**Uncrewed twin-hull survey boat with a sensor lift**

**Who needs it, and why**
- Survey firms, harbour authorities and university hydrography groups map lakes, harbours and shallow coasts. A crewed launch draws too much water and costs too much per day.
- They want a battery boat that surveys alone and lifts its sonar out of the water for transit and launching.

**Ratings**
- 8 hours at 4 knots with the sonar raised, on a mean 600 W from a 25.2 V supply; 3 knots at the same draw with it lowered.
- 60 kg of extra gear lashed on an open rack, and 15 kg on the lift besides the sonar.
- Turns on the spot.
- The lowered sonar must never be the lowest point of the boat.

**Limits**
- At most 3.0 m long, 1.5 m wide and 2.0 m high, everything included.
- At most 180 kg ready to launch, without extra gear.
- Draught at most 0.4 m, fully loaded.

**Environment and safety**
- Outdoors, in salt water, from -10 to 50 °C.
- Stays afloat with one hole in a hull.
- A button on board and a radio command each stop propulsion and lift, but leave navigation alive.

**Must fit**
- Sonar head: 220 x 280 x 80 mm, 9 kg, with two M8 threads in each 220 mm side, 70 mm apart and 22 mm below its top.
- Two satellite antennas with 5/8-11 threads, at least 1.3 m apart.
- Survey electronics that give off 80 W, kept dry.

**Making and cost**
- 50 boats a year.
- The maker is a small boat and metalwork shop. It has no laminating room, and there is money for four large dedicated tools at most.
- Works cost: EUR 20,000 without sonar, navigation and radio.

# The design

**1. What the ratings ask for**

- Energy: 8 h x 600 W = 4,800 Wh. A 25.2 V, 60 Ah pack holds 1,512 Wh. Three give 4,536 Wh, which is too little; four give 6,048 Wh, of which the day takes 79 %.
- Load between the hulls: about 67 kg of frame, box, mast and lift, plus 60 kg of gear on the rack and 15 kg on the lift, is 1,390 N.
- Lift: about 19 kg of moving parts with the sonar, plus 15 kg more, is 334 N.
- Handling: a hand catches the end of the antenna bar with 100 N.

**2. Where the sonar goes**

A pole over the bow is simple, but 1.25 m from the middle a pitch of 2.4° moves the sonar 52 mm. Between the hulls, near amidships, the same pitch moves it a few millimetres, and the hulls shield it. So the lift stands there, the payload rack goes ahead of it and the electronics behind.

The hulls are 2,400 mm long and stand 1,100 mm apart, which makes the boat 1,356 mm wide.

**3. Hulls without laminating**

Welded aluminium hulls need no mould, but a hundred a year mean metres of watertight weld on curved plate for each. Rotomoulded polyethylene, 5 mm thick, needs one mould, because port and starboard hulls are the same piece. The cost aim decides for it.

Polyethylene also welds to itself. Saddles, skegs, hatch rims and thruster pods are welded on, so no bolt pierces the hull under water. Two bulkheads and a sole make four watertight rooms in each hull, and foam fills part of the bow.

**4. A metal frame on plastic hulls**

Two aluminium tubes, 50 x 3 mm and 1,425 mm apart, join the hulls. If all 1,390 N came on one tube, each rail would load it with 695 N at 261 mm from the hull's centre. That is 181 N m on 4.9 cm³, or 37 MPa.

Polyethylene grows more than aluminium: 1,425 mm x 30 K x 157 millionths = 6.7 mm. The fore beam is therefore held, and the aft beam slides 7 mm each way in its clamps.

The rack's bars are 25 x 25 x 2 mm tube. With 600 N at the middle of one bar, 643 mm between posts, the stress is 74 MPa.

**5. Propulsion that steers**

A rudder steers only with way on. Two thrusters, 1,100 mm apart, turn the boat on the spot by opposed thrust.

A motor inside the hull needs a shaft seal under water. Here the motor runs flooded in a duct, directly on a 138 mm propeller, with 1.5 mm between blade and duct. It gives 3.2 N m at 3,000 rpm, or 1.0 kW. At the rated mean of 600 W, cruising takes less than 300 W from each. Thrust is estimated at 180 N each.

Water-proof ceramic bearings carry the shaft, one taking the thrust ahead and the other the thrust astern. The only hull opening under water is a 32 mm hole for the leads. A welded conduit leads from it to a gland 400 mm above the keel, above the estimated waterline.

**6. A lift that stays level**

Two uprights stand 698 mm apart. Two screw actuators would have to be kept in step. One cross shaft with a pinion on a rack at each upright does that by itself.

- The pinion's pitch radius is 16.5 mm, so 500 N takes 8.3 N m. The worm gearmotor gives 9 N m, and its self-locking worm is the brake.
- At 25 mm/s the 385 mm stroke takes 15.4 s. With 400 mm, the sonar's aft edge would reach about 9 mm below the keel line at -3°, the low end of its tilt.
- Each upright runs in two acetal guides. One of the four holds the lift sideways; the others leave 2 mm each way for the welded frame.
- The sonar hangs on two brackets clamped by hand knobs. They slip at an estimated 80 N m, which is 550 N at its lower edge, 146 mm below the pivot. It then swings up. The uprights are estimated to bear 2.8 kN there, still to be tested.

**7. A dry box that loses 80 W**

A plastic box holds its heat. Its floor is therefore an 8 mm aluminium tray, bolted to the frame, with two finned heat sinks underneath. The tray also gives the inertial unit a firm datum on two dowels.

**8. Processes at 50 boats a year**

- Rotomoulding: hull, equipment box and lift hood. Three large tools, within the limit of four.
- Routed, sawn or milled polyethylene: the rims, bulkheads, soles, saddles, skegs and pods that are welded to the mouldings.
- Laser-cut sheet and plate, bent or rolled where needed: lid, hatch covers, clamps, cradle. Outlines cost no tool.
- Sawn and welded 6061 tube: frame, racks and mast, powder coated after welding.
- Sintered PA12: nozzle, stator base, nose cone and propellers. A hundred a year or fewer do not pay for injection moulds.
- Milled, turned or hobbed: thruster bracket, guides, shafts, pinions and racks.
- Sawn 6063 extrusions: uprights and heat sinks, on small dies where no stock section fits.
- Printed ASA: stern guards. Laser-cut foam: gaskets.

Bought: batteries, motors, controllers, gearmotor, contactors, bearings, sockets, sensors, anodes and fasteners.

**9. Cables and the stop**

Each hull has its own fuse, contactor and thruster feed. One cable per hull runs to the back of the box. Stop button and radio relay lie in series with both contactor coils and the lift's drive, while the supply of navigation does not pass through them. The sonar's lead hangs as a coil that stretches with the lift.

**10. Assembly**

1. Weld the frame and coat it.
2. Weld the hull fittings, pour the bow foam, weld in bulkheads and sole, and try each room with air.
3. Build the thrusters on the bench, lift them into their pods and bolt them.
4. Clamp the hulls to the frame, then fit trays, batteries and hatches.
5. Fit lift cheeks, gearmotor, shaft, guides, uprights and pinions, then cradle, sonar and hood.
6. Fit the box with its tested tray, then mast, antennas and cables.

For service, four bolts free a thruster. It drops 38 mm, unplugs itself and comes away aft.

**11. Check against the brief**

- Length: met, 2.65 m over the aft antenna. Width: met, 1.36 m. Height: met, 1.76 m.
- Mass: met by estimate, to be weighed. The budget was 140 kg; the groups add up to about 158 kg.
- Draught: about 0.34 m with 60 kg on the rack, to be tested with the lift loaded as well.
- 8 h at 4 knots: missed on the mean draw by estimate, and to be tested. The draw is estimated at 650 W, with a spread of 490 to 950 W; the packs allow 756 W. The mean of 600 W is thus missed by 50 W, though 6,048 Wh / 650 W still gives 9.3 h. Question to the buyer, to be settled before release: will 650 W do, or must hull drag and propeller be worked over to save the 50 W? The model that follows has no such rework yet. 3 knots with the sonar down: to be tested.
- 60 kg on the rack: met at rest for bar and beam stress, 74 and 37 MPa against about 105 MPa for welded 6061-T6. Wave loads and fatigue at the welds must be worked out before release; one hull lifted by a wave is to be tested. 15 kg on the lift: met at rest, 334 N of 500 N; raising it under way is to be tested.
- Turning on the spot: to be tested.
- Sonar never lowest: met. Set 2° for the unloaded boat, it stays 21 mm above the keel line. At -3° the lower stop, 15 mm sooner than a 400 mm stroke would have it, leaves its aft edge 15 - 9 = 6 mm above.
- Sonar out of the water for transit: met by estimate in calm water. Raised and set at 2°, its lower edge is 552 - 146 = 406 mm above the keel line, against the draught of about 340 mm.
- Afloat with one hole: to be tested. The worst estimate, a flooded stern, leaves 30 mm at the transom.
- Antenna spacing: met, 1,480 mm. Sonar and antenna threads: met, M8 at 70 mm, 22 mm below the top, and 5/8-11 studs.
- Stop: to be tested; the series circuit is laid out for it.
- Heat: about 15 K over still air by estimate, to be tested. Dry electronics, salt water and -10 to 50 °C: to be tested.
- Tools: met, three large moulds. Works cost: not costed; parts and labour must be added up against the EUR 20,000. One hull mould, laser-cut plate and printed thruster pieces serve it.

Trade-offs and open points that remain:

- The boat trims about 2° by the stern with empty racks and as much by the head with 60 kg, so the sonar's tilt is reset by hand.
- The sonar must be set level again before it is fully raised, or it meets the heat sinks. After a kick-up at sea nobody is there to do so: a tilt sensor that halts the lift in time must be added, and isn't in the model yet.
- The uprights are taller than a 385 mm stroke needs.
- The lift's driver chip is estimated at 139 °C, against a limit of 150 °C. That is too close for an estimate: the chip needs more copper or a heat path to the tray, and its temperature a new sum at 50 °C outside.

design.py (build123d, millimetres) builds the pieces and their assembly, and ends with product, the parts list, where each made piece names the folder of its shop programs. Its other words: bodies: what moves as one, the first standing still; joins: how the copies of a body hold; joints: a tree, each at 0 in the pose drawn; after: joints that move first; holds_by: the pair that keeps a setting, or hand, or load; stops: copies that meet at the end of a range; couples: gears, screws, belts and cables; cables: drawn only; order: each copy with the way it comes from, and how far; show: about six seconds of the product at work; carries: the load of its use; yearly: how many are made in a year; spec: the ratings, loads, sizes and flows of such a product; drives: what moves each axis; tools: tool points with their payload; balances: it walks, flies, swims or balances. Part 1 of 4:

FILE: design.py
"""Uncrewed survey catamaran with two ducted thrusters and a sensor lift. x forward, y to port, z up, keels on z = 0."""

import functools
import math

from build123d import *


SIDES = (1, -1)  # port, starboard
CLEAR = {3: 3.4, 3.5: 3.9, 4: 4.5, 4.8: 5.3, 5: 5.5, 6: 6.6, 8: 9, 12: 13.5}  # clearance hole for each screw
PILOT = {3.5: 2.8, 4.8: 3.9}  # for screws that cut their own thread
LEAD_IN, BORE_LEAD_IN = 0.5, 0.3
DOWEL, ANODE, ANODE_SINK = (4, 12), (40, 12), (14, 3)  # diameter and length; the counterbore and the floor under it

HULL_Y, STEM_X, STERN_X, DECK_Z = 550, 1250, -1150, 482
SHELL = 5  # wall of hulls and housings
HULL_LINES = dict(  # (x, size) from transom to stem
    half=[(-1150, 76), (-1000, 90), (-800, 104), (-500, 119), (-200, 127), (100, 128), (400, 123), (600, 113), (780, 97), (950, 74), (1120, 47), (1250, 22)],
    bottom=[(-1150, 72), (-1000, 84), (-800, 95), (-500, 106), (-200, 106), (100, 98), (400, 80), (600, 60), (780, 42), (950, 28), (1120, 21), (1250, 19)],
    keel=[(-1150, 290), (-1100, 278), (-890, 279), (-830, 252), (-720, 156), (-580, 68), (-430, 16), (-220, 0), (0, 2), (400, 42), (780, 104), (1080, 154), (1170, 166), (1220, 184), (1250, 208)],
    crease=[(-1150, 392), (-1000, 384), (-800, 370), (-500, 348), (-200, 331), (100, 319), (600, 303), (950, 286), (1250, 265)],
    crown=[(-1150, 508), (-1010, 518), (-940, 511), (-860, 485), (665, 485), (720, 522), (785, 544), (860, 546), (1030, 521), (1150, 490), (1220, 463), (1250, 444)],
    bilge=[(-1150, 18), (-890, 20), (-720, 42), (-500, 58), (-200, 66), (100, 74), (400, 70), (600, 54), (780, 40), (950, 28), (1120, 19), (1250, 16)],
    gunwale=[(-1150, 30), (-1000, 38), (-860, 24), (-500, 28), (400, 28), (665, 26), (785, 70), (950, 58), (1120, 36), (1250, 17)],
    step=[(-1150, 4), (-800, 8), (780, 8), (1120, 5), (1250, 2)],
)
STATIONS = [*range(-1222, -970, 28), *range(-970, -620, 25), *range(-620, -470, 50), *range(-470, 490, 80), 490, 550, 595, *range(625, 805, 20), 805, 840, *range(885, 1160, 55), 1150, 1182, 1205, 1222, 1238, 1246, 1251, 1255]
CREASE_H, TUMBLEHOME = 14, 0.96
END_R, END_RUN = 14, 12  # edges of stem and transom
WELL_X = (-886, 690)  # the flat main deck between stern deck and foredeck
PAD_X, PAD_Z = -875, 282  # flat for the thruster's pod
DECK_SOCKET_X = -420
HULL_VENT_X = -380  # a membrane vent, so that a warm hull does not swell
SKEG_X, SKEG_T, SKEG_HEEL, SKEG_KNEE = (-800, -400), 20, (-950, 20), (-815, 30)  # its root on the keel, its heel just ahead of the duct, and the room for the motor
STEM_STRIP, STEM_STRIP_TOP, FOREFOOT_X = (20, 5), 430, (1040, 1080, 1120, 1150, 1175, 1195, 1210, 1224, 1238, 1244, 1248, STEM_X)
GUARD_WALL, GUARD_PLAY, GUARD_L, GUARD_LOW, GUARD_WINDOW = 3, 0.6, 105, 350, (14, 396, 488)
STERN_SEAM = (-1048, 398, 476, 3, 0.6)  # x, from, to, width and depth of the seam down each quarter, a line in the mould
GUARD_SCREWS, RIVET_NUT = [(-35, 425), (35, 425)], (9, 19, 13, 1.5)  # body, its length, head, its height

# ---- Hatches and what lies under them
HATCH_X, HATCH_MOUTH, HATCH_COVER = 70, (744, 144, 12), (800, 196, 30)
COAMING_W, BOARD_T, GASKET_T, COVER_T = 24, 15, 4, 3
INSERT_D, INSERT_L, INSERT_FLANGE, GASKET_HOLE = 8, 10, (11, 2.8), 11.5  # the flange sets the gasket's squeeze
LARGE_INSERT, LARGE_FLANGE = (11, 16), (15, 2)  # M8, set flush, so that a bolt clamps metal on metal
HATCH_SCREWS = [(144 * (k - 2.5), s * (HATCH_MOUTH[1] + COAMING_W) / 2) for k in range(6) for s in SIDES]
COVER_SLOT, LID_HOLE, HOOD_HOLE = 9.5, 7.5, 8  # room for polyethylene to grow against metal
HANDLE_X, HANDLE_SPAN, HANDLE_H = -70, 120, 24
TRAY_BEARER_X, TRAY_BEARER, PILOT_DEPTH = (-92, 308), (20, 170, 20), 18
WELD_GAP, FIT_GAP = 0.2, 1  # bulkheads and sole are planed to the moulded wall where it runs thick; the weld fills the wider gap at keel and deck
TRAY_X, TRAY, TRAY_T, TRAY_SCREW_Y, TRAY_SLOT = (-230, 435), (136, 30), 2, 40, 13
BATTERY, BATTERY_PITCH, ROD_X, ROD_L, MAT_T, BATTERY_HANDLE = (254, 127, 230), 274, 152, 275, 8, (104, 22, 34)
BATTERY_STOP, STOP_SCREW_Y, BATTERY_PAD = (15, 90, 25), 32, (80, 15, 3)  # foam pads in a gap of 2.5 take up the scatter of the packs
TERMINALS = [(-105, 44), (-105, -44), (-78, 44)]  # minus, plus, and data with the enable line
HOLD_DOWN, HOLD_DOWN_HOLE = (180, 40, BOARD_T), 8
WIDE_WASHER = (18, 6.4, 1.6)  # ISO 7093, on stern guards and hold-downs
HULL_UNITS = {"Contactor": (-180, -32, 70, 56, 70), "Fuse block": (-180, 32, 80, 44, 45)}  # x, y, length, width, height
LEAK_X, LEAK_PROBE = -50, (20, 17)
UNIT_FOOT, UNIT_NOTCH = 5.5, 15  # cased units are screwed down from above, at notched corners
BAY_X, SOLE_Z, PLATE_T = (-444, 442), 160, 5  # two bulkheads and a sole part each hull into stern, battery bay, double bottom and bow, each watertight
BULKHEAD_VENT = (88, 420)  # membrane vents let the closed rooms breathe through the bay
FOAM_X, FOAM_SHRINK = 550, 0.998  # the foam in the bow rises freely to about here

# ---- Thrusters, each about its own axis z, which points forward
THRUSTER_X, BRACKET_H = -975, 23
HUB_R, BASE_L, NOSE_L, NOSE_ROOM, FLOOD_HOLE = 35, 14, 52, (23, 42), (4, 14)
NOSE_POCKET = 7.5  # the nose screws' heads lie in slots of this width, open to the side
DUCT_R, NOZZLE_R, NOZZLE_Z, TAIL_Z = 70.5, 79.5, (-82, 17), (-100, -66)
ARM_R, ARM_W, ARM_SCREW_R = 74, 12, 77
NOZZLE_PAD, NOZZLE_PAD_Z, NOZZLE_PAD_TOP, NOZZLE_SCREWS = (84, 40, 19.5), -31, 92, (24, 10)
STATOR, WINDING = (50, 25, -46, -6), (46, 29, 4)  # diameter, bore, from, to; diameter, bore, overhang
ROTOR_D, MAGNET_D, ROTOR_Z, ROTOR_END, ROTOR_SCREW_R = 61, 51.4, (-58, -5), 6, 20  # the bell ends 1 past the stator's iron, clear of the leads that leave the winding
FLUSH_D, FLUSH_R = 8, 21  # through rotor end and propeller hub: the propeller drives water through the magnet gap, which cools it and carries sand out
PROP_D, PROP_PITCH, BLADES, BLADE_Z, PROP_END = 138, 120, 3, -32, 5
BLADE_ROWS = [(31, 42, 7), (44, 52, 5.5), (57, 58, 4.2), (70, 54, 3.2)]  # radius, chord, thickness
TUBE_FLANGE, TUBE_SPIGOT, TUBE_BORE, TUBE_SCREW_R = (44, 4), 28, 18, 18
BEARING, BEARING_SEAT, SHOULDER_D = (10, 22, 6), 22.03, 13  # 6900: bore, outside, width; its bonded seat; what bears on an inner ring
SHAFT_D, SHAFT_SEAT, SHAFT_HEAD, SHAFT_NOSE, SHAFT_GROOVE = BEARING[0], 10.03, (14, 2), 30, (9, 5)
COLLAR, COLLAR_BORE, END_PLAY, NOSE_SCREW_R = (20, 12), 10.03, 0.2, 29
LEAD_D, LEAD_FROM, LEAD_PITCH, LEAD_R, LEAD_SPREAD = 7, (19.5, -2), 7.8, 22, 4.6  # three motor leads of 10 mm2 leave the winding at 45 degrees
FIN_Z, LEAD_FIN, LEAD_WAY, FIN_PLAY = 38, (17, 30, 8.4), (8, 24, 3.9), 0.5  # and rise to the controller potted in a fin of the stator base
BRACKET, BRACKET_T, BRACKET_BOLTS, BRACKET_ANODE_X, COUNTERBORE = (208, 112, 21), 10, (70, 48), -65, (11, 9)
POD, POD_H, POCKET, POCKET_H, POD_VENT, POD_VENT_AT = (216, 120, 25), 60, (192, 72, 10.5), 38, 8, (-45, 33)  # a block welded under the stern carries the thruster; the sea flows through its pocket
CONTROLLER, CONTROLLER_X = (94, 60, 30), -5
PLUG_X, PLUG_BASE, PLUG_PIN, PLUG_SCREW_Y = -76, (30, 10), (24, 29), 21  # the plug on the bracket goes into the pod's socket as the thruster is lifted home
SOCKET_FLANGE, SOCKET_T, SOCKET_NOSE, SOCKET_SCREW_Y = (34, 66, 8), 7, (32, 27), 25
SOCKET_BORE, SOCKET_SPIGOT, O_RING, O_RING_GROOVE = 30, (29.8, 18), (25, 2.5), (26, 3.3)  # the ring is squeezed by 20 %
CONDUIT_D, CONDUIT_R, CONDUIT_Z, GLAND_D, GLAND_L, GLAND_THREAD = 32, 60, 400, 25, 28, 15  # the socket's leads rise in a dry conduit to an M25 gland in the battery bay, above the water line
BONDED_T = 1  # bonded seals under screw heads

# ---- Frame
BEAM_X, BEAM_Z, BEAM_D, BEAM_WALL, BEAM_L = (615, -810), 520, 50, 3, 1270
CLAMP_Y, CLAMP_W, CLAMP_L, CLAMP_BOLT_X, CLAMP_T, SADDLE_H = 62, 44, 116, 49, 3, 20
SLIDE, SLIDE_PLAY = 7, 0.3  # a hull grows 6.7 each way against the frame from -10 to 50 C, so the aft beam slides in its clamps
SADDLE_L = 124
BLIND = {3: (2.5, 5.3, 6.1), 6: (5, 18, 21)}  # core, depth of thread and of core in a blind hole
SLEEVE_BORE, JOURNAL_D, SLEEVE_D, SLEEVE_PLAY, PLUG_FLANGE, PLUG_L = 50.5, 56, 63, 0.5, 4, 16
BEAM_PIN = (8, 60)
CRUSH_D = 12  # tubes welded in where bolts cross the hollow sections
RAIL_Y, RAIL, RAIL_WALL, RAIL_R = 289, 40, 3, 4
BAR, BAR_WALL, BAR_R, RACK_TOP = 25, 2, 2, 600
FORE_RACK_X, AFT_RACK_X, RACK_LINK_Y = (305, 525), (-725, -505), 110
BEARER_X, BOX_BOLT_Y = (-370, -110), 205
LASHING_X, LASHING_W, BUCKLE = 370, 35, (44, 26, 24, 2)  # width, length, height, sheet

BOX_Y, SKIRT_Z, EDGE_R = 385, 495, 8
BOX_X, BOX_TOP, BOX_STEP, TUNNEL_Y = (-436, -42), 730, (-480, 622), 325
RECESS_Y, RECESS = 330, [(-290, 628), (0, 648), (0, 760), (-368, 760)]
MOUTH_X, BOX_MOUTH = -240, (320, 470, 12)
LID_SCREWS = [(x, s * 247) for x in (-160, 0, 160) for s in SIDES] + [(a * 172, s * 55) for a in SIDES for s in SIDES]
LID_X, LID_FLAT, LID_DROOP, LID_R, LID_CORNER, LID_NOTCH = (-530, -44), 290, 10, 300, 55, (-124, 26, 16)
SOCKET_Z, FLOOR_SOCKET_X = 676, -452
FITTINGS = {  # thread, pitch, flange, plug diameter, plug length, depth behind the panel
    "Power socket": (20, 1.5, 30, 24, 40, 16), "Signal socket": (16, 1.5, 24, 18, 30, 14), "Antenna socket": (12, 1, 18, 14, 24, 13), "Sensor socket": (12, 1, 18, 15, 30, 13),
    "Breather": (12, 1, 18, 16, 7, 12), "Stop button": (22, 1.5, 30, 38, 28, 40), "Main switch": (22, 1.5, 28, 22, 5, 34),
}
AFT_FITTINGS = [("Power socket", 300), ("Power socket", -300), ("Signal socket", -90), ("Antenna socket", -45), ("Antenna socket", 45), ("Antenna socket", 90), ("Breather", 140)]
PORT_FITTINGS = [("Stop button", -385, 685), ("Main switch", -385, 620)]  # on the outer wall, clear of the lid
FLOOR_FITTINGS = [("Signal socket", 0), ("Signal socket", 250), ("Antenna socket", 150), ("Sensor socket", 214), ("Sensor socket", 182)]
SERVICE_SOCKET = (-240, 685)  # in the port recess
NUT_T = 5
DECK_TRAY_T, UNIT_DOWELS, DOWEL_DEPTH = 8, [(20, -20), (-20, 20)], 5  # the tray is the floor of the box
SINK_Y, SINK_L, SINK_SCREW_X, FINS, FIN_PITCH, FIN = 105, 180, 70, 12, 13.5, (2.5, 35)
CLIP, CLIP_OFFSET = (10, 14, 1.5), 14  # bore, width, thickness
BOX_UNITS = {  # x, y, length, width, height
    "Computer": (-322, 96, 130, 184, 60), "Profiler unit": (-322, -96, 130, 184, 70), "Inertial unit": (-130, -12, 70, 70, 50), "GNSS receiver": (-130, -122, 70, 110, 36),
    "Router": (-212, -122, 64, 110, 34), "Distributor": (-240, 208, 110, 34, 36), "Kill receiver": (-240, -208, 70, 34, 26),
}
CONVERTER, CONVERTER_X, CONVERTER_Y = (40, 64, 24), -228, (-16, 62, 140)
PCB, PCB_AT, PCB_T, PCB_HOLE_D, STANDOFF_L = (100, 130, 3), (-145, 112), 1.6, 3.2, 10
PCB_HOLES = [(s * 45, y) for s in SIDES for y in (-60, 0, 60)]
BOARD_PLUGS = {"J1": (-28, 57), "J2": (43, 22), "J3": (2, 57), "J4": (20, 57), "J5": (43, -16), "J6": (43, -43), "J7": (-43, -19.25), "J8": (-22, -58), "J9": (2, -58)}
HOOD_X, HOOD_TOP, HOOD_CROWN, HOOD_SHOULDER, HOOD_CUT = (-40, 146), 726, (120, 742), 275, (378.5, 558)
SKIRT_X, SHELF, STEP, HOOD_NOSE = 110, (262, 548, 598), (222, 195, 672), (325, 105, 620)
PUCK_AT, PUCK, CAP_D = (110, 305), (54, 44, 62), 54
HOOD_SLOT, STEP_HOLE = (16, 14, 658), (192, 168, 22)  # x, width, foot; x, y, diameter
LAPTOP, LAPTOP_AT, LAPTOP_LEAN = (240, 168, 18), (-66, 238), 22

# ---- Sensor lift
UPRIGHT_X, UPRIGHT_Y, UPRIGHT_Z, STROKE = 45, 349, (490, 1757), 385  # the stroke leaves the transducer 6 above the keel line at the low end of its tilt
UPRIGHT, UPRIGHT_R, UPRIGHT_WALL, GROOVE, WEB, SCREW_PORT = 40, 4, 2, (12.2, 5), (12, 8.5), 10.2
UPRIGHT_CAP_T, CAP_PEG, CAP_NIB = 3, (SCREW_PORT + 0.5, 20), (9, 5, 13)  # the soft end cap's plate; diameter and length of its peg, and of its nib, with its place
PIN_HOLE_D, ROW_HOLE_D, ROW_PITCH, UPRIGHT_THREAD, TARGET_DEPTH, PORT_DRAIN_Z = 8.5, 6.6, 70, 28, 12, 522
MODULE, TEETH, BACKLASH, FACE_W, LIFT_Z = 1.5, 22, 0.15, 12, 633
RACK_H, RACK_Z, RACK_SCREW_Z, RACK_THREAD, COUNTERSINK = 15, (605, 1095), (650, 760, 860), (6.5, 8.5), 11.2
STOP_SCREW_Z, STOP_SHANK, LUG_D, FINGER_GAP = 21, 12, 8.5, 28  # the lift ends on a screw in the lower port guide, under the hood; the collar then still stands a finger's room above its guide
LIFT_SHAFT_D, LIFT_SHAFT_L, PIN_D, PINION_HUB, PINION_PIN_Y, OUTPUT_PIN_Y = 15, 2 * UPRIGHT_Y + FACE_W, 4, 24, 333, 41
LIFT_BUSH, BUSH_SEAT, PINION_BORE, PINION_PLAY = (15.2, 20.09, 12, 28, 3), 20, 15.03, 1
CHEEK_T, CHEEK_X, CHEEK_BOLT_X, SWITCH_Z = 12, (-28, 96), (5, 85), (612, 662)
GUIDE, GUIDE_Z, GUIDE_PLAY, GUIDE_BOLT, GUIDE_SCREW_X, GUIDE_RELIEF, SPIGOT = (108, 56, 30), (555, 691), 0.3, (42, 10), 47, (32, 9.5), (-38, 26, 7)
GUIDE_FLOAT, GUIDE_DOWEL_X, LIFT_LEAD_IN = 2, -29, 1  # one guide holds the lift sideways, and the racks keep it level; the other three leave this room
GUIDE_SINK, GUIDE_PILOT, WASHER, STOP_COLLAR = (13, 8), 13, (12, 6.4, 1.6), (62, 25)
COLLAR_BACK, MAGNET = 9, (10, 4.5, 4, 7)  # the collar's extra length behind the rack; head, its height, thread, its length
BRIDGE_T, BRIDGE_X, BRIDGE_BOLT_X, BRIDGE_TOP, BRIDGE_KNEES = 4, (-30, 120), (-18, 108), 576, (190, 222)
GEARBOX, GEARBOX_SCREWS, LIFT_MOTOR, OUTPUT = (64, 64, 92), (22, 22), (52, 170, 4), (25, 96)
CRANK = (16, 42, 6)  # the tail of the motor shaft: diameter, length and the hex key that it takes
CRADLE_T, CRADLE_W, CRADLE_ANODE_Y, TRANSDUCER, CABLE_BOOT = 12, 70, -235, (220, 280, 80), (22, 30)
TRANSDUCER_AT, TRANSDUCER_BOLT, TRANSDUCER_THREAD = (-153, -68), (35, 22), 18
COIL_AT, COIL_R, COIL_PITCH, COIL_TURNS = (-310, 495), 50, 11, 2  # the transducer's lead: x of its coil's upright axis, and z where the first turn begins
TRIM, TILT_RANGE = 2, (-3, 45)  # degrees by the stern with the racks empty; the transducer is tilted by as much, is set again by hand for a load, and kicks up when it strikes
TILT_T, TILT_ARM, PIVOT_H, PIVOT_HOLE, HINGE_T, HINGE_SCREW_X = 6, 38, 62, 10.2, 15, 24
PIVOT_SCREW, KNOB_WASHER = (10, 8, 13, 16, 7), (24, 8.4, 2)  # shoulder, its length, length of the M8 thread, head, its height; ISO 7093

# ---- Mast and antennas
MAST_X, MAST, MAST_WALL, MAST_TOP = -600, (120, 50), 3, 977
MAST_FOOT, MAST_BOLT_Y, MAST_DRAIN, MAST_HEAD, HEAD_BOLT_X = (245, 110, 8), 40, 20, (220, 50, 8), 92
BOOM, BOOM_WALL, BOOM_X, GNSS_X, WHIP_X = 30, 3, (-1345, 205), (170, -1310), -86
GNSS_D, GNSS_BASE_H, GNSS_DOME_H = 175, 34, 22
STUD_D, STUD_PITCH, STUD_L, STUD_COLLAR, STUD_RELIEF, STUD_THREAD = 15.875, 2.309, 16, (28, 10), (12.5, 4), (13, 17)  # 5/8-11 UNC, the survey antenna mount
RADIO, RADIO_Z, RADIO_EARS_Z, RADIO_BOLT_X, RADIO_STRAP = (120, 60, 184), 838, (862, 950), 67, (160, 24, 4)
ROD_AT, ROD, RADIO_PLUG_X, RADIO_CAP_X, RADIO_CAP = (-22, 26), (20, 666), 0, 38, (22, 24)

# ---- Places that follow from these
RAIL_TOP, RAIL_LOW, RAIL_OUT = BEAM_Z + RAIL / 2, BEAM_Z - RAIL / 2, RAIL_Y + RAIL / 2
COPE = math.sqrt(BEAM_D ** 2 - RAIL ** 2) / 2
POST_Y, POST_L = RAIL_OUT + BAR / 2, RACK_TOP - BAR - RAIL_LOW
LINK_L, CROSS_BAR_L, BEARER_L = FORE_RACK_X[1] - FORE_RACK_X[0] - BAR, 2 * POST_Y + BAR, 2 * RAIL_Y - RAIL
SEAL_H = BOARD_T + INSERT_FLANGE[1]
COVER_Z, LID_Z, FLOOR_Z = DECK_Z + SEAL_H, BOX_TOP + SEAL_H, RAIL_TOP + DECK_TRAY_T + SEAL_H
TRAY_Z = SOLE_Z + TRAY_BEARER[2]
UNIT_Z, TRAY_FLOOR = RAIL_TOP + DECK_TRAY_T, TRAY_Z + TRAY_T
BATTERY_X, BATTERY_STOP_X = [ROD_X - s * BATTERY_PITCH / 2 for s in SIDES], [ROD_X + k * BATTERY_PITCH for k in (-1, 0, 1)]
BATTERY_TOP = TRAY_FLOOR + MAT_T + BATTERY[2]
BRACKET_X, BRACKET_Z = THRUSTER_X + NOZZLE_PAD_Z, PAD_Z - POD_H
CONDUIT_X, POCKET_Z, FIN_X = BRACKET_X + PLUG_X, BRACKET_Z + POCKET_H, FIN_Z - NOZZLE_PAD_Z
GUARD_X = STERN_X - RIVET_NUT[3]
THRUSTER_Z = BRACKET_Z - BRACKET_H - NOZZLE_PAD_TOP
PITCH_R, TOOTH_PITCH = MODULE * TEETH / 2, MODULE * math.pi
RACK_BACK = UPRIGHT_X - UPRIGHT / 2 + GROOVE[1]
LIFT_X = RACK_BACK - RACK_H + MODULE - PITCH_R
CHEEK_OUT = RAIL_OUT + CHEEK_T
PINION_L = UPRIGHT_Y + FACE_W / 2 - CHEEK_OUT - LIFT_BUSH[4] - PINION_PLAY
STOP_Z = GUIDE_Z[1] + GUIDE[2] + SPIGOT[2] + FINGER_GAP + STROKE
LUG_Z = GUIDE_Z[0] + STOP_SCREW_Z + (8 + LUG_D) / 2 + STROKE
PIN_HOLE_Z = STOP_Z + STOP_COLLAR[1] / 2
ROW_HOLE_Z = [PIN_HOLE_Z + k * ROW_PITCH for k in range(-6, 9) if k]
TARGET_Z = (SWITCH_Z[0], SWITCH_Z[1] + STROKE)
CRADLE_Z, PIVOT_Z = UPRIGHT_Z[0] - CRADLE_T, UPRIGHT_Z[0] + PIVOT_H
MAST_Z, BOOM_Z = RACK_TOP + MAST_FOOT[2], MAST_TOP + MAST_HEAD[2]
GNSS_Z, COLLAR_Z = BOOM_Z + BOOM + STUD_COLLAR[1], BASE_L
ROTOR_BOSS_Z = STATOR[2] - END_PLAY


# ================================================================ Outlines and features

def oblong(length, width, radius=0, x=0, y=0):
    """Corners (x, y, radius), counter-clockwise."""
    return [(x + a * length / 2, y + b * width / 2, radius) for a, b in ((1, -1), (1, 1), (-1, 1), (-1, -1))]


def grid(x, y):
    return [(a * x, b * y) for a in SIDES for b in SIDES]


def polar(radius, count, start=0):
    return [(radius * math.cos(a), radius * math.sin(a)) for a in (math.radians(start + 360 * k / count) for k in range(count))]


def moved(points, x=0, y=0):
    return [(p[0] + x, p[1] + y, *p[2:]) for p in points]


def tangents(points):
    """For each corner (x, y) or (x, y, radius) of a closed outline: the corner, or the start, middle and end of its arc."""
    corners, stops = [Vector(p[0], p[1]) for p in points], []
    for k, p in enumerate(points):
        here, radius = corners[k], p[2] if len(p) > 2 else 0
        a, b = (corners[k - 1] - here).normalized(), (corners[(k + 1) % len(points)] - here).normalized()
        half = math.acos(max(-1, min(1, a.dot(b)))) / 2
        run = radius / math.tan(half)
        stops.append([here + a * run, here + (a + b).normalized() * radius * (1 / math.sin(half) - 1), here + b * run] if radius else [here])
    return stops


def rounded(points, plane=Plane.XY):
    """That outline as a face on a plane."""
    stops, edges = [[plane.from_local_coords(v) for v in stop] for stop in tangents(points)], []
    for stop, after in zip(stops, stops[1:] + stops[:1]):
        if len(stop) == 3:
            edges.append(Edge.make_three_point_arc(*stop))
        if (after[0] - stop[-1]).length > 1e-6:
            edges.append(Edge.make_line(stop[-1], after[0]))
    return Face(Wire(edges))


def inset(points, depth):
    """A counter-clockwise outline with its sides moved in by one depth, or each by its own."""
    depths = depth if isinstance(depth, list) else [depth] * len(points)
    corners, out = [Vector(p[0], p[1]) for p in points], []
    for k, p in enumerate(points):
        a, b = (corners[k] - corners[k - 1]).normalized(), (corners[(k + 1) % len(points)] - corners[k]).normalized()
        turn = a.cross(b).Z
        corner = corners[k] + (b * depths[k - 1] - a * depths[k]) / turn
        radius = p[2] if len(p) > 2 else 0
        out.append((corner.X, corner.Y, max(radius - math.copysign(1, turn) * (depths[k - 1] + depths[k]) / 2, 0) if radius else 0))
    return out


def strip(path, thickness):
    """The outline of a strip that is bent along a centre line of corners (y, z, radius)."""
    def edge(line):
        ends = [Vector(p[0], p[1]) for p in (line[0], line[1], line[-2], line[-1])]
        first, last = (end - (b - a).normalized().cross(Vector(0, 0, -1)) * thickness / 2 for end, a, b in ((ends[0], *ends[:2]), (ends[3], *ends[2:])))
        return [(first.X, first.Y), *(inset(line[k - 1:k + 2], -thickness / 2)[1] for k in range(1, len(line) - 1)), (last.X, last.Y)]
    return edge(path) + edge(path[::-1])


def both_ways(half):
    """A centre line from its half at +y."""
    return [(-p[0], *p[1:]) for p in reversed(half)] + list(half)


def prism(points, start, end, plane=Plane.XY, mode=Mode.ADD):
    """Extrudes an outline between two levels over a plane."""
    extrude(rounded(points, plane.offset(start)), amount=end - start, dir=plane.z_dir, mode=mode)


def turned(points, mode=Mode.ADD):
    """Revolves an outline of (radius, z) about z."""
    revolve(rounded(points, Plane.XZ), Axis.Z, mode=mode)


def drill(points, d, level, depth, plane=Plane.XY):
    """Holes that go down from a level over a plane."""
    with Locations([plane.location * Pos(x, y, level - depth / 2) for x, y in points]):
        Cylinder(d / 2, depth, mode=Mode.SUBTRACT)


def blind(points, d, level, plane=Plane.XY):
    """Tapped holes that end in the metal."""
    core, thread_depth, depth = BLIND[d]
    drill(points, d, level, thread_depth, plane)
    drill(points, core, level, depth, plane)


def insert_seats(points, level, depth, plane=Plane.XY):
    """Holes for M8 inserts, whose flanges lie flush."""
    drill(points, LARGE_FLANGE[0] + 1, level, LARGE_FLANGE[1], plane)
    drill(points, LARGE_INSERT[0], level, depth, plane)


SIDE_VIEW = Plane.XZ  # (x, z); its levels count to starboard
UP = (Align.CENTER, Align.CENTER, Align.MIN)


# ================================================================ Hulls

def faired(line, x):
    """The size at x, on a curve through the line's points that never overshoots them."""
    def slope(i):
        rates = [(line[j + 1][1] - line[j][1]) / (line[j + 1][0] - line[j][0]) for j in (i - 1, i) if 0 <= j < len(line) - 1]
        return 2 * rates[0] * rates[-1] / (rates[0] + rates[-1]) if rates[0] * rates[-1] > 0 else 0
    k = max(i for i, point in enumerate(line[:-1]) if point[0] <= x or i == 0)
    (x0, a), (x1, b) = line[k:k + 2]
    t = (x - x0) / (x1 - x0)
    return (1 + 2 * t) * (1 - t) ** 2 * a + t * t * (3 - 2 * t) * b + (x1 - x0) * t * (1 - t) * ((1 - t) * slope(k) - t * slope(k + 1))


@functools.cache
def hull_skin(x, blunt=False):
    """Corners (y, z, radius) of the hull's section at x: bilge, spray step, crease and gunwale on each side. blunt: with the edges of stem and transom rounded."""
    half, bottom, keel, crease, crown, bilge, gunwale, step = (faired(line, x) for line in HULL_LINES.values())
    side = [(bottom, keel, bilge), (half - step, crease - CREASE_H, 0), (half, crease, 0), (half * TUMBLEHOME, crown, gunwale)]
    into_end = min(max(x - STEM_X + END_RUN, STERN_X + END_RUN - x, 0), END_RUN) * blunt
    return inset(side + [(-y, z, r) for y, z, r in reversed(side)], END_R - math.sqrt(END_R ** 2 - into_end ** 2))


def hull_section(x, depth=0, blunt=False):
    """The same at a depth under the skin (over it, if negative), measured square to the skin."""
    if depth <= 0:
        return inset(hull_skin(x, blunt), depth)
    near = [(tangents(hull_skin(x + depth * math.sin(a), blunt)), depth * math.cos(a)) for a in (k * math.pi / 16 for k in range(-8, 9))]
    here, depths = tangents(hull_skin(x, blunt)), []
    for k in range(8):
        out = (here[k - 7][0] - here[k][-1]).normalized().cross(Vector(0, 0, 1))
        depths.append(max(reach + (here[k][-1] + here[k - 7][0] - other[k][-1] - other[k - 7][0]).dot(out) / 2 for other, reach in near))
    corners = inset(hull_skin(x, blunt), depths)
    for k, (stop, (y, z, radius)) in enumerate(zip(tangents(corners), corners)):
        if radius:
            out = Vector(y, z) - stop[1]
            crest = min(other[k][1].dot(out.normalized()) - reach for other, reach in near)
            corners[k] = (y, z, radius * (Vector(y, z).dot(out.normalized()) - crest) / out.length)
    return corners


def hull_face(x, depth=0, blunt=False):
    """It starts at the crease, where the loft's seam then lies."""
    corners = hull_section(x, depth, blunt)
    return rounded(corners[2:] + corners[:2], Plane.YZ.offset(x))


@functools.cache
def hull_form(depth=0):
    """The hull as a solid, less a skin of that depth: lofted, cut flat at the main deck and the thruster, and closed by two rounded ends."""
    aft, fore = WELL_X
    x0, x1 = STERN_X + END_RUN - depth, STEM_X - END_RUN + depth
    flats = [(x0, PAD_Z), (PAD_X, PAD_Z, 25), (-800, -50), (x1, -50), (x1, 600), (fore + 60, 600), (fore, DECK_Z, 10), (aft, DECK_Z, 10), (aft - 60, 600), (x0, 600)]
    with BuildPart() as form:
        loft([hull_face(x, depth) for x in STATIONS], clean=False)
        extrude(rounded(inset(flats, depth), SIDE_VIEW.offset(-200)), amount=400, dir=SIDE_VIEW.z_dir, mode=Mode.INTERSECT, clean=False)
        for x, way in ((STERN_X + END_RUN, -1), (STEM_X - END_RUN, 1)):
            loft([hull_face(x + way * (END_RUN - depth) * share, depth, share > 0) for share in (0, 0.4, 0.75, 1)], clean=False)
        if not depth:
            x, low, high, width, deep = STERN_SEAM
            (y0, z0, _), (y1, z1, _) = hull_skin(x)[2:4]
            for s in SIDES:
                y_low, y_high = (s * (y0 + (y1 - y0) * (z - z0) / (z1 - z0)) for z in (low, high))
                groove = [Face(Wire.make_polygon([(x, y - s * deep, z), (x - width, y + s * deep, z + run_out), (x + width, y + s * deep, z + run_out)])) for y, z, run_out in ((y_low, low, -2), (y_high, high, 2))]
                loft(groove, ruled=True, mode=Mode.SUBTRACT, clean=False)
    return form.part


def shelled(outer, inner, mouth, level):
    """The wall between two solids, open at a mouth in their flat top."""
    def opened(solid, z):
        rim = rounded(mouth, Plane.XY.offset(z))
        return [f.make_holes([rim.outer_wire()]) if f.geom_type == GeomType.PLANE and f.is_inside(rim.center()) else f for f in solid.faces()]
    rim = [Face.extrude(edge, (0, 0, -SHELL)) for edge in rounded(mouth, Plane.XY.offset(level)).edges()]
    return Solid(Shell(opened(outer, level) + opened(inner, level - SHELL) + rim))


def along(point, way):
    """The place of something whose z points that way."""
    return Plane(origin=point, z_dir=way).location


CLAMP_AT = [(x, s * CLAMP_Y) for x in BEAM_X for s in SIDES]
CLAMP_BOLTS = [(x + s * CLAMP_BOLT_X, y) for x, y in CLAMP_AT for s in SIDES]
PAD_BOLTS = moved(grid(*BRACKET_BOLTS), BRACKET_X)
DECK_MOUTH = oblong(BAY_X[1] - BAY_X[0], *HATCH_MOUTH[1:], sum(BAY_X) / 2)  # from bulkhead to bulkhead, so that both are welded in plain view; the coaming closes its aft end
HULL_HOLES = [((CONDUIT_X, 0, PAD_Z), (0, 0, -1), CONDUIT_D), *(((STERN_X, y, z), (-1, 0, 0), RIVET_NUT[0]) for y, z in GUARD_SCREWS)]  # where, outward, diameter


def pierce(holes):
    """Holes through a moulded wall."""
    add([Solid.make_cylinder(d / 2, SHELL + 4, Plane(origin=Vector(at) + Vector(way) * 2, z_dir=-Vector(way))) for at, way, d in holes], mode=Mode.SUBTRACT, clean=False)


def make_hull():
    with BuildPart() as hull:
        add(shelled(hull_form(), hull_form(SHELL), DECK_MOUTH, DECK_Z), clean=False)
        pierce(HULL_HOLES)
    return hull.part


def sole_outline():
    """To the hull's sides, from bulkhead to bulkhead."""
    aft, fore, side = BAY_X[0] + WELD_GAP / 2, BAY_X[1] - WELD_GAP / 2, []
    for x in (aft + (fore - aft) * k / 16 for k in range(17)):
        (y0, z0, _), (y1, z1, _) = hull_section(x, SHELL + WELD_GAP / 2)[:2]
        side.append((x, y0 + (y1 - y0) * (SOLE_Z - PLATE_T - z0) / (z1 - z0)))
    return [(x, -y) for x, y in side] + side[::-1]


def make_sole():
    """The floor of the battery bay, over a sealed double bottom"""
    with BuildPart() as sole:
        prism(sole_outline(), 0, PLATE_T)
        drill([(HULL_VENT_X, 0)], FITTINGS["Breather"][0], PLATE_T, PLATE_T)
    return sole.part


def make_tray_bearer():
    """Welded across the sole"""
    with BuildPart() as bearer:
        Box(*TRAY_BEARER, align=UP)
        drill([(0, s * TRAY_SCREW_Y) for s in SIDES], PILOT[4.8], TRAY_BEARER[2], TRAY_BEARER[2])
    return bearer.part


def conduit_way(d, mode):
    """Up from the thruster's pod, then forward to the aft bulkhead."""
    with BuildLine(SIDE_VIEW) as path:
        FilletPolyline((CONDUIT_X, PAD_Z), (CONDUIT_X, CONDUIT_Z), (BAY_X[0] - PLATE_T, CONDUIT_Z), radius=CONDUIT_R)
    with BuildSketch(Plane(origin=(CONDUIT_X, 0, PAD_Z))) as section:
        Circle(d / 2)
    sweep(section.sketch, path.wire(), mode=mode, clean=False)


def make_conduit():
    with BuildPart() as conduit:
        conduit_way(CONDUIT_D, Mode.ADD)
        conduit_way(GLAND_D, Mode.SUBTRACT)
    return conduit.part


def bulkhead_outline(x):
    """To the hull's section at its far face."""
    (y, z, radius), step, crease, (half, _, gunwale) = hull_section(x + math.copysign(PLATE_T, x), SHELL + WELD_GAP / 2)[:4]
    side = [(y, z + FIT_GAP, radius), (step[0] - 2 * WELD_GAP, step[1], 12), crease, (half, DECK_Z - SHELL - FIT_GAP, gunwale)]
    return side + [(-y, z, radius) for y, z, radius in reversed(side)]


def bulkhead(x, gland=False):
    """Goes through the deck edgewise, is turned, and is welded all round"""
    with BuildPart() as plate:
        prism(bulkhead_outline(x), 0, PLATE_T)
        drill([BULKHEAD_VENT], FITTINGS["Breather"][0], PLATE_T, PLATE_T)
        if gland:
            drill([(0, CONDUIT_Z)], GLAND_D + 0.5, PLATE_T, PLATE_T)
    return plate.part


def make_aft_bulkhead():
    return bulkhead(BAY_X[0], gland=True)


def make_fore_bulkhead():
    return bulkhead(BAY_X[1])


def make_bow_foam():
    """Poured into the open hull, before the bulkheads go in; the hump of the foredeck locks it. A holed bow keeps its buoyancy"""
    with BuildPart() as block:
        add(hull_form(SHELL), clean=False)
        extrude(rounded([(FOAM_X, -50), (STEM_X, -50), (STEM_X, 600), (FOAM_X, 600)], SIDE_VIEW.offset(-200)), amount=400, dir=SIDE_VIEW.z_dir, mode=Mode.INTERSECT, clean=False)
        scale(by=FOAM_SHRINK, about=block.part.center())
    return block.part


def skeg_outline():
    (aft, fore), (heel_x, heel_top) = SKEG_X, SKEG_HEEL
    root = [(x, faired(HULL_LINES["keel"], x) - 1.25 * WELD_GAP) for x in range(fore, aft - 1, -10)]
    return [(heel_x, 0, 8), (fore, 0, 4), *root, (*SKEG_KNEE, 70), (heel_x, heel_top, 6)]


def make_skeg():
    """Carries the keel on to the duct: it takes the ground and sheds nets, and leaves the thruster free to come straight down"""
    with BuildPart() as skeg:
        prism(skeg_outline(), 0, SKEG_T)
    return skeg.part


def ring(mouth, thickness, screws, d):
    """Coaming or gasket round a mouth."""
    with BuildPart() as piece:
        prism(inset(oblong(*mouth), -COAMING_W), 0, thickness)
        prism(oblong(*mouth), 0, thickness, mode=Mode.SUBTRACT)
        drill(screws, d, thickness, thickness)
    return piece.part


COAMING_OUTLINE = inset(moved(DECK_MOUTH, -HATCH_X), -COAMING_W)
DECK_FITTINGS = {"Power socket": (DECK_SOCKET_X - HATCH_X, 0), "Breather": (HULL_VENT_X - HATCH_X, 0)}


def make_hatch_coaming():
    """Its aft end is a pad, into which deck socket and vent are screwed from outside."""
    with BuildPart() as coaming:
        prism(COAMING_OUTLINE, 0, BOARD_T)
        prism(oblong(*HATCH_MOUTH), 0, BOARD_T, mode=Mode.SUBTRACT)
        drill(HATCH_SCREWS, INSERT_D, BOARD_T, INSERT_L + 2)
        for name, place in DECK_FITTINGS.items():
            drill([place], FITTINGS[name][0], BOARD_T, BOARD_T)
    return coaming.part


def make_hatch_gasket():
    return ring(HATCH_MOUTH, GASKET_T, HATCH_SCREWS, GASKET_HOLE)


HANDLE_SCREWS = [(HANDLE_X + s * HANDLE_SPAN / 2, 0) for s in SIDES]
COVER_SLOTS = [oblong(COVER_SLOT, CLEAR[6], 3, x, y) for x, y in HATCH_SCREWS]


def make_hatch_cover():
    with BuildPart() as cover:
        prism(oblong(*HATCH_COVER), 0, COVER_T)
        for slot in COVER_SLOTS:
            prism(slot, 0, COVER_T, mode=Mode.SUBTRACT)
        drill(HANDLE_SCREWS, CLEAR[6], COVER_T, COVER_T)
    return cover.part


def unit_screws(x, y, length, width, height=0):
    """Two screws across the corners of a small unit, four under a large one."""
    corners = moved(grid(length / 2 - 9, width / 2 - 9), x, y)
    return corners if length * width > 20000 else corners[::3]


TRAY_PATH = both_ways([((TRAY[0] - TRAY_T) / 2, TRAY_T / 2, 1.5 * TRAY_T + 1.5), ((TRAY[0] - TRAY_T) / 2, TRAY[1])])
TRAY_SCREWS = [(x, s * TRAY_SCREW_Y) for x in TRAY_BEARER_X for s in SIDES]
HULL_UNIT_SCREWS = [p for unit in HULL_UNITS.values() for p in unit_screws(*unit)]
STOP_SCREWS = [(x, s * STOP_SCREW_Y) for x in BATTERY_STOP_X for s in SIDES]
TRAY_HOLES = [(TRAY_SCREWS[:2] + STOP_SCREWS, CLEAR[4.8]), ([(LEAK_X, 0)], CLEAR[4]), (HULL_UNIT_SCREWS, 5.4), ([(ROD_X, 0)], 8.7)]
TRAY_SLOTS = [oblong(TRAY_SLOT, CLEAR[4.8], 2.5, x, y) for x, y in TRAY_SCREWS[2:]]


def make_battery_tray():
    with BuildPart() as tray:
        prism(strip(TRAY_PATH, TRAY_T), *TRAY_X, Plane.YZ)
        for points, d in TRAY_HOLES:
            drill(points, d, TRAY_T, TRAY_T)
        for slot in TRAY_SLOTS:
            prism(slot, 0, TRAY_T, mode=Mode.SUBTRACT)
    return tray.part


MAT_OUTLINE, MAT_HOLES = oblong(BATTERY_PITCH + BATTERY[0], BATTERY[1] - 7, 5, ROD_X), (TRAY_SCREWS + [(LEAK_X, 0)], 12)
MAT_WINDOW = oblong(BATTERY_STOP[0] + 1, BATTERY_STOP[1] + 1, 0.5, ROD_X)
HOLD_DOWN_OUTLINE = oblong(*HOLD_DOWN[:2], 10)


def make_battery_mat():
    with BuildPart() as mat:
        prism(MAT_OUTLINE, 0, MAT_T)
        prism(MAT_WINDOW, 0, MAT_T, mode=Mode.SUBTRACT)
        drill(*MAT_HOLES, MAT_T, MAT_T)
    return mat.part


def make_battery_stop():
    """Three keep the batteries from sliding; the rod passes the middle one."""
    with BuildPart() as stop:
        Box(*BATTERY_STOP, align=UP)
        drill([(0, 0)], CLEAR[6], BATTERY_STOP[2], BATTERY_STOP[2])
        drill([(0, s * STOP_SCREW_Y) for s in SIDES], PILOT[4.8], PILOT_DEPTH, PILOT_DEPTH)
    return stop.part


def make_hold_down():
    """Of plastic, as it can swing across a battery's terminals."""
    with BuildPart() as bar:
        prism(HOLD_DOWN_OUTLINE, 0, HOLD_DOWN[2])
        drill([(0, 0)], HOLD_DOWN_HOLE, HOLD_DOWN[2], HOLD_DOWN[2])
    return bar.part


def stem_outline():
    """In the side view: down the stem and round the forefoot."""
    line = [(x, hull_skin(x, True)[0][1] - WELD_GAP) for x in FOREFOOT_X] + [(STEM_X, STEM_STRIP_TOP)]
    inner, outer = (strip(line, 2 * depth)[:len(line)] for depth in (WELD_GAP / 2, STEM_STRIP[1]))
    return outer + inner[::-1]


def make_stem_strip():
    """Welded on, so that no screw pierces the stem."""
    with BuildPart() as band:
        prism(stem_outline(), 0, STEM_STRIP[0])
    return band.part


def make_stern_guard():
    """A bumper over the transom, with a tongue on the deck and one under each crease. It seats on the heads of two rivet nuts."""
    back, low, high = GUARD_WINDOW
    places = [STERN_X - 20 + 26 * k for k in range(7)]
    with BuildPart() as room:
        loft([hull_face(x, -GUARD_PLAY) for x in places])
        split(bisect_by=Plane.YZ.offset(GUARD_X))
    with BuildPart() as guard:
        loft([hull_face(x, -GUARD_PLAY - GUARD_WALL) for x in places])
        prism([(GUARD_X - GUARD_WALL, GUARD_LOW), (STERN_X + GUARD_L, GUARD_LOW + 14, 10), (STERN_X + GUARD_L, low, 10), (STERN_X + back, low, 8), (STERN_X + back, high, 8),
               (STERN_X + GUARD_L, high, 8), (STERN_X + GUARD_L, 550), (GUARD_X - GUARD_WALL, 550)], -120, 120, SIDE_VIEW, Mode.INTERSECT)
        add(room.part, mode=Mode.SUBTRACT)
        drill(GUARD_SCREWS, CLEAR[6], GUARD_X, GUARD_WALL, Plane.YZ)
    return guard.part


# ================================================================ Thrusters

ARM_ANGLES = (45, 135, 225, 315)
NOSE_SCREWS, TUBE_SCREWS, ROTOR_SCREWS = polar(NOSE_SCREW_R, 2, 90), polar(TUBE_SCREW_R, 3, 60), polar(ROTOR_SCREW_R, BLADES)
FLUSH_HOLES = polar(FLUSH_R, BLADES, 60)
FIN_PATH = [(LEAD_FROM[0] - 4, LEAD_FROM[1] - 4), (LEAD_FROM[0] + FIN_Z - LEAD_FROM[1], FIN_Z), (NOZZLE_PAD_TOP + BRACKET_H, FIN_Z)]  # (radius, z)
PAD_PLANE = Plane(origin=(0, 0, NOZZLE_PAD_Z), x_dir=(0, 0, 1), z_dir=(1, 0, 0))


def radial(angle, z=0):
    """A plane whose levels count outward at that angle; its x lies along the axis."""
    return Plane(origin=(0, 0, z), x_dir=(0, 0, 1), z_dir=(math.cos(math.radians(angle)), math.sin(math.radians(angle)), 0))


def fin_way(section, mode):
    """From the winding at 45 degrees, then straight up through the bracket."""
    with BuildLine(Plane.XZ) as path:
        FilletPolyline(*FIN_PATH, radius=LEAD_R)
    sweep(rounded(oblong(*section), Plane(origin=(FIN_PATH[0][0], 0, FIN_PATH[0][1]), x_dir=(1, 0, -1), z_dir=(1, 0, 1))), path.wire(), mode=mode)

def make_nozzle():
    """Duct, four guard vanes, tail cone and mounting pad in one."""
    (aft, fore), (tip, tail) = NOZZLE_Z, TAIL_Z
    with BuildPart() as nozzle:
        turned([(DUCT_R, aft, 1), (DUCT_R + 2.4, aft, 1), (NOZZLE_R, 0, 100), (NOZZLE_R, fore, 1.5), (NOZZLE_R - 4, fore, 1.5), (DUCT_R, 2, 25)])
        turned([(0, tip), (16, tip, 14), (HUB_R, aft - 4, 14), (HUB_R, tail), (HUB_R - 3, tail), (HUB_R - 3, aft - 2.5, 11), (15, tip + 3, 11), (0, tip + 3)])
        for angle in ARM_ANGLES:
            prism(oblong(tail - aft - 3, 5, 2.4), HUB_R - 2, DUCT_R + 1.2, radial(angle, (tail + aft) / 2))
        prism(oblong(*NOZZLE_PAD), DUCT_R + 1, NOZZLE_PAD_TOP, PAD_PLANE)
        drill(grid(*NOZZLE_SCREWS), INSERT_FLANGE[0] + 0.5, NOZZLE_PAD_TOP, INSERT_FLANGE[1], PAD_PLANE)
        drill(grid(*NOZZLE_SCREWS), INSERT_D, NOZZLE_PAD_TOP, INSERT_FLANGE[1] + INSERT_L + 2, PAD_PLANE)
        for angle in ARM_ANGLES:
            prism(oblong(2 * fore, ARM_W + 0.6, 0, fore), DUCT_R - 5, ARM_R, radial(angle), Mode.SUBTRACT)
            drill([(BASE_L / 2, 0)], CLEAR[3.5], ARM_SCREW_R, 6, radial(angle))
            drill([(BASE_L / 2, 0)], 7.5, NOZZLE_R + 1, NOZZLE_R + 1 - ARM_SCREW_R, radial(angle))
        drill([(0, 0)], 6, tip + 4, 5)  # drains the cone
    return nozzle.part


def make_stator_base():
    """Its fin covers the motor leads; polyurethane potting in it grips them and keeps any pull off the winding."""
    with BuildPart() as base:
        fin_way(LEAD_FIN, Mode.ADD)
        split(bisect_by=Plane.XY)
        Cylinder(HUB_R, BASE_L, align=UP)
        for angle in ARM_ANGLES:
            prism(oblong(BASE_L - 1, 6, 2.9, BASE_L / 2), HUB_R - 2, ARM_R - 10, radial(angle))
            prism(oblong(BASE_L, ARM_W, 1, BASE_L / 2), ARM_R - 13, ARM_R - 0.1, radial(angle))
            drill([(BASE_L / 2, 0)], PILOT[3.5], ARM_R, 11.5, radial(angle))
        drill([(0, 0)], TUBE_SPIGOT + 0.3, BASE_L, BASE_L)
        drill([(0, 0)], TUBE_FLANGE[0] + 0.8, BASE_L, TUBE_FLANGE[1])
        drill(TUBE_SCREWS + NOSE_SCREWS, PILOT[3.5], BASE_L, BASE_L)
        fin_way(LEAD_WAY, Mode.SUBTRACT)
    return base.part


def make_nose_cone():
    """Holes at the tip and underneath flood and drain it; the notch for the fin vents it."""
    with BuildPart() as cone:
        with BuildSketch(Plane.XZ):
            with Locations((0, BASE_L)):
                Ellipse(HUB_R, NOSE_L)
                Ellipse(*NOSE_ROOM, mode=Mode.SUBTRACT)
                Rectangle(HUB_R, NOSE_L, align=Align.MIN, mode=Mode.INTERSECT)
        revolve(axis=Axis.Z)
        drill(NOSE_SCREWS, CLEAR[3.5], BASE_L + 4, 4)
        for s in SIDES:
            prism(oblong(NOSE_POCKET, HUB_R, NOSE_POCKET / 2, 0, s * (NOSE_SCREW_R + (HUB_R - NOSE_POCKET) / 2)), BASE_L + 4, BASE_L + NOSE_L, mode=Mode.SUBTRACT)
        drill([(0, 0)], FLOOD_HOLE[0], BASE_L + NOSE_L, NOSE_L)
        drill([(0, 0)], FLOOD_HOLE[0], HUB_R, HUB_R, radial(180, BASE_L + FLOOD_HOLE[1]))
        prism([(NOSE_ROOM[0] - 6, BASE_L), (HUB_R, BASE_L), (HUB_R, BASE_L + HUB_R - NOSE_ROOM[0] + 6)], -LEAD_FIN[1] / 2 - FIN_PLAY, LEAD_FIN[1] / 2 + FIN_PLAY, Plane.XZ, Mode.SUBTRACT)
    return cone.part


def propeller(hand):
    """The hub is a cup over the magnet bell."""
    end, mouth = ROTOR_Z[0], -1
    with BuildPart() as blade:
        for radius, chord, thickness in BLADE_ROWS:
            with BuildSketch(radial(0, BLADE_Z).offset(radius)):
                Ellipse(chord / 2, thickness / 2, rotation=hand * (math.degrees(math.atan2(PROP_PITCH, 2 * math.pi * radius)) - 90))
        loft()
        Cylinder(PROP_D / 2, 4 * PROP_D, mode=Mode.INTERSECT)
    with BuildPart() as prop:
        turned([(0, end - PROP_END), (HUB_R, end - PROP_END, 2), (HUB_R, mouth), (0, mouth)])
        with PolarLocations(0, BLADES, start_angle=60):
            add(blade.part)
        turned([(0, end), (ROTOR_D / 2 + 0.25, end), (ROTOR_D / 2 + 0.25, mouth - 1), (ROTOR_D / 2 + 1.25, mouth), (0, mouth)], Mode.SUBTRACT)
        drill([(0, 0)], SHAFT_HEAD[0] + 1, end, PROP_END)
        drill(ROTOR_SCREWS, CLEAR[4], end, PROP_END)
        drill(FLUSH_HOLES, FLUSH_D, end, PROP_END)
    return prop.part


def make_port_propeller():
    return propeller(-1)


def make_starboard_propeller():
    return propeller(1)


def shaft_outline(steps, start):
    """(radius, z) along a shaft whose steps (diameter, up to z) grow from its start, with a lead-in on each."""
    way, points, z = math.copysign(1, steps[0][1] - start), [], start
    for d, end in steps:
        lead = min(LEAD_IN, d / 2 - points[-1][0]) if points else LEAD_IN
        points += [(d / 2 - lead, z)] * (not points or d / 2 - lead > points[-1][0] + 1e-6) + [(d / 2, z + way * LEAD_IN), (d / 2, end)]
        z = end
    return points


def bore_outline(d, start, end):
    """(radius, z) back along a bore that has a lead-in at its start."""
    return [(d / 2, end), (d / 2, start + math.copysign(BORE_LEAD_IN, end - start)), (d / 2 + BORE_LEAD_IN, start)]


def spindle(outline, bore=0):
    """A turned piece."""
    start, end = outline[0][1], outline[-1][1]
    turned(outline + (bore_outline(bore, start, end) if bore else [(0, end), (0, start)]))


SUPPORT_TUBE = shaft_outline([(STATOR[1] - 0.04, STATOR[3]), (TUBE_SPIGOT, BASE_L - TUBE_FLANGE[1]), (TUBE_FLANGE[0], BASE_L)], STATOR[2])
PROP_SHAFT = shaft_outline([(SHAFT_D, ROTOR_BOSS_Z), (SHAFT_SEAT, ROTOR_Z[0]), (SHAFT_HEAD[0], ROTOR_Z[0] - SHAFT_HEAD[1])], SHAFT_NOSE)
SHAFT_COLLAR = shaft_outline([(SHOULDER_D, 1), COLLAR], 0)
SET_SCREW_Z = COLLAR_Z + COLLAR[1] / 2


def make_support_tube():
    """The aft bearing takes the thrust ahead, the front one the thrust astern, each on a shoulder."""
    seat, width = BEARING_SEAT, BEARING[2]
    with BuildPart() as piece:
        turned([*SUPPORT_TUBE, *bore_outline(seat, BASE_L, BASE_L - width)[::-1], (TUBE_BORE / 2, BASE_L - width), (TUBE_BORE / 2, STATOR[2] + width), *bore_outline(seat, STATOR[2], STATOR[2] + width)])
        drill(TUBE_SCREWS, CLEAR[3.5], BASE_L, TUBE_FLANGE[1])
    return piece.part


def make_propeller_shaft():
    with BuildPart() as shaft:
        spindle(PROP_SHAFT)
        turned(oblong(2, SHAFT_GROOVE[1], 0, SHAFT_GROOVE[0] / 2 + 1, SET_SCREW_Z), Mode.SUBTRACT)  # takes the collar's set screw
    return shaft.part


def make_shaft_collar():
    with BuildPart() as collar:
        spindle(SHAFT_COLLAR, COLLAR_BORE)
        drill([(0, 0)], 4, COLLAR[0] / 2, COLLAR[0] / 2, radial(0, COLLAR[1] / 2))
    return collar.part


def bush_outline(bore, outside, length, flange, thickness):
    return shaft_outline([(outside, 0), (flange, thickness)], -length)


def bracket_outline():
    """With a notch for the fin, open forward, which is also the pocket's inlet."""
    plate, side, back = oblong(*BRACKET), LEAD_FIN[1] / 2 + FIN_PLAY, FIN_X - LEAD_FIN[0] / 2 - FIN_PLAY
    return [plate[0], (BRACKET[0] / 2, -side, 3), (back, -side, 8.5), (back, side, 8.5), (BRACKET[0] / 2, side, 3), *plate[1:]]


PLUG_SCREWS, SOCKET_SCREWS = ([(PLUG_X, s * y) for s in SIDES] for y in (PLUG_SCREW_Y, SOCKET_SCREW_Y))
BRACKET_SCREWS = unit_screws(CONTROLLER_X, 0, *CONTROLLER) + PLUG_SCREWS
POD_INSERT_DEPTH, SOCKET_INSERT_DEPTH = LARGE_INSERT[1] + 3, INSERT_FLANGE[1] + INSERT_L + 1


def make_thruster_bracket():
    """z = 0 is the face that lies on the pod. The motor controller is screwed to it, and sheds its heat to the sea on all sides."""
    with BuildPart() as bracket:
        prism(bracket_outline(), -BRACKET_T, 0)
        prism(oblong(*NOZZLE_PAD), -BRACKET_H, -BRACKET_T)
        drill(grid(*BRACKET_BOLTS), CLEAR[8], 0, BRACKET_T)
        drill(BRACKET_SCREWS, 4, 0, BRACKET_T)
        drill([(BRACKET_ANODE_X, 0)], 6, 0, BRACKET_T)
        drill(grid(*NOZZLE_SCREWS), CLEAR[6], 0, BRACKET_H)
        drill(grid(*NOZZLE_SCREWS), COUNTERBORE[0], 0, COUNTERBORE[1])
    return bracket.part


def make_thruster_pod():
    """z = 0 is its underside. Welded all round under the stern; its inserts are blind, so no bolt pierces the hull."""
    roof = Plane(origin=(0, 0, POCKET_H), x_dir=(1, 0, 0), z_dir=(0, 0, -1))
    with BuildPart() as pod:
        prism(oblong(*POD), 0, POD_H)
        prism(oblong(*POCKET), 0, POCKET_H, mode=Mode.SUBTRACT)
        insert_seats(grid(*BRACKET_BOLTS), 0, POD_INSERT_DEPTH, roof.offset(POCKET_H))
        drill(SOCKET_SCREWS, INSERT_FLANGE[0] + 1, 0, INSERT_FLANGE[1], roof)
        drill(SOCKET_SCREWS, INSERT_D, 0, SOCKET_INSERT_DEPTH, roof)
        drill([(PLUG_X, 0)], SOCKET_BORE, POD_H, POD_H)
        with Locations((PLUG_X, 0, POCKET_H)):
            Cone(SOCKET_BORE / 2 + LIFT_LEAD_IN, SOCKET_BORE / 2, LIFT_LEAD_IN, align=UP, mode=Mode.SUBTRACT)
        drill([POD_VENT_AT], POD_VENT, POD[1], 2 * POD[1], SIDE_VIEW)
    return pod.part


# ================================================================ Frame

RAIL_X = (BEAM_X[1] + COPE, BEAM_X[0] - COPE)
CLAMP_FOOT, CLAMP_R = DECK_Z + SADDLE_H - BEAM_Z, (JOURNAL_D + CLAMP_T) / 2
SLEEVE_L, SLEEVE_COLLAR = BEAM_L - 2 * HULL_Y, 2 * (CLAMP_Y - SLEEVE_PLAY) - CLAMP_W
SLEEVE_END = shaft_outline([(JOURNAL_D, SLEEVE_COLLAR / 2), (SLEEVE_D, 0)], SLEEVE_L / 2)[:-1]
CLAMP_HOLES, SADDLE_OUTLINE = [(s * CLAMP_BOLT_X, 0) for s in SIDES], oblong(SADDLE_L, CLAMP_W, 5)
BEAM_PLUG = shaft_outline([(BEAM_D - 2 * BEAM_WALL - 0.3, 0), (SLEEVE_D, PLUG_FLANGE)], -PLUG_L)


def make_beam():
    with BuildPart() as beam:
        Cylinder(BEAM_D / 2, BEAM_L)
        Cylinder(BEAM_D / 2 - BEAM_WALL, BEAM_L, mode=Mode.SUBTRACT)
        drill([(0, s * HULL_Y) for s in SIDES], BEAM_PIN[0], BEAM_D, 2 * BEAM_D, Plane.YZ)
    return beam.part


def make_beam_sleeve():
    """Pinned to the beam. Its collar stands between the two clamps of a crossing and sets the hull's place; its ends keep the steel straps off the aluminium."""
    half = SLEEVE_END[::-1] + bore_outline(SLEEVE_BORE, SLEEVE_L / 2, 0)[:0:-1]
    with BuildPart() as sleeve:
        turned(half + [(r, -z) for r, z in reversed(half)])
        drill([(0, 0)], BEAM_PIN[0], SLEEVE_D, 2 * SLEEVE_D, Plane.YZ)
    return sleeve.part


def make_beam_plug():
    with BuildPart() as plug:
        spindle(BEAM_PLUG)
    return plug.part


def saddle(slide):
    """Welded to the deck, in a jig that holds all four; the clamp bolts go into its inserts, so the deck has no hole."""
    with BuildPart() as block:
        prism(SADDLE_OUTLINE, 0, SADDLE_H)
        prism(oblong(JOURNAL_D + 2 * slide, JOURNAL_D, JOURNAL_D / 2, 0, BEAM_Z - DECK_Z), -CLAMP_W, CLAMP_W, SIDE_VIEW, Mode.SUBTRACT)
        insert_seats(CLAMP_HOLES, SADDLE_H, SADDLE_H)
    return block.part


def make_saddle():
    return saddle(0)


def make_aft_saddle():
    return saddle(SLIDE)


def clamp_path(slide=0, play=0):
    foot = CLAMP_FOOT + CLAMP_T / 2
    return both_ways([(CLAMP_R + slide, CLAMP_R + play, CLAMP_R), (CLAMP_R + slide, foot, 1.75 * CLAMP_T), (CLAMP_L / 2, foot)])


def beam_clamp(path):
    with BuildPart() as strap:
        prism(strip(path, CLAMP_T), -CLAMP_W / 2, CLAMP_W / 2, Plane.YZ)
        drill([(0, s * CLAMP_BOLT_X) for s in SIDES], CLEAR[8], CLAMP_FOOT + CLAMP_T, CLAMP_T)
    return strap.part


def make_beam_clamp():
    return beam_clamp(clamp_path())


def make_aft_beam_clamp():
    return beam_clamp(clamp_path(SLIDE, SLIDE_PLAY))
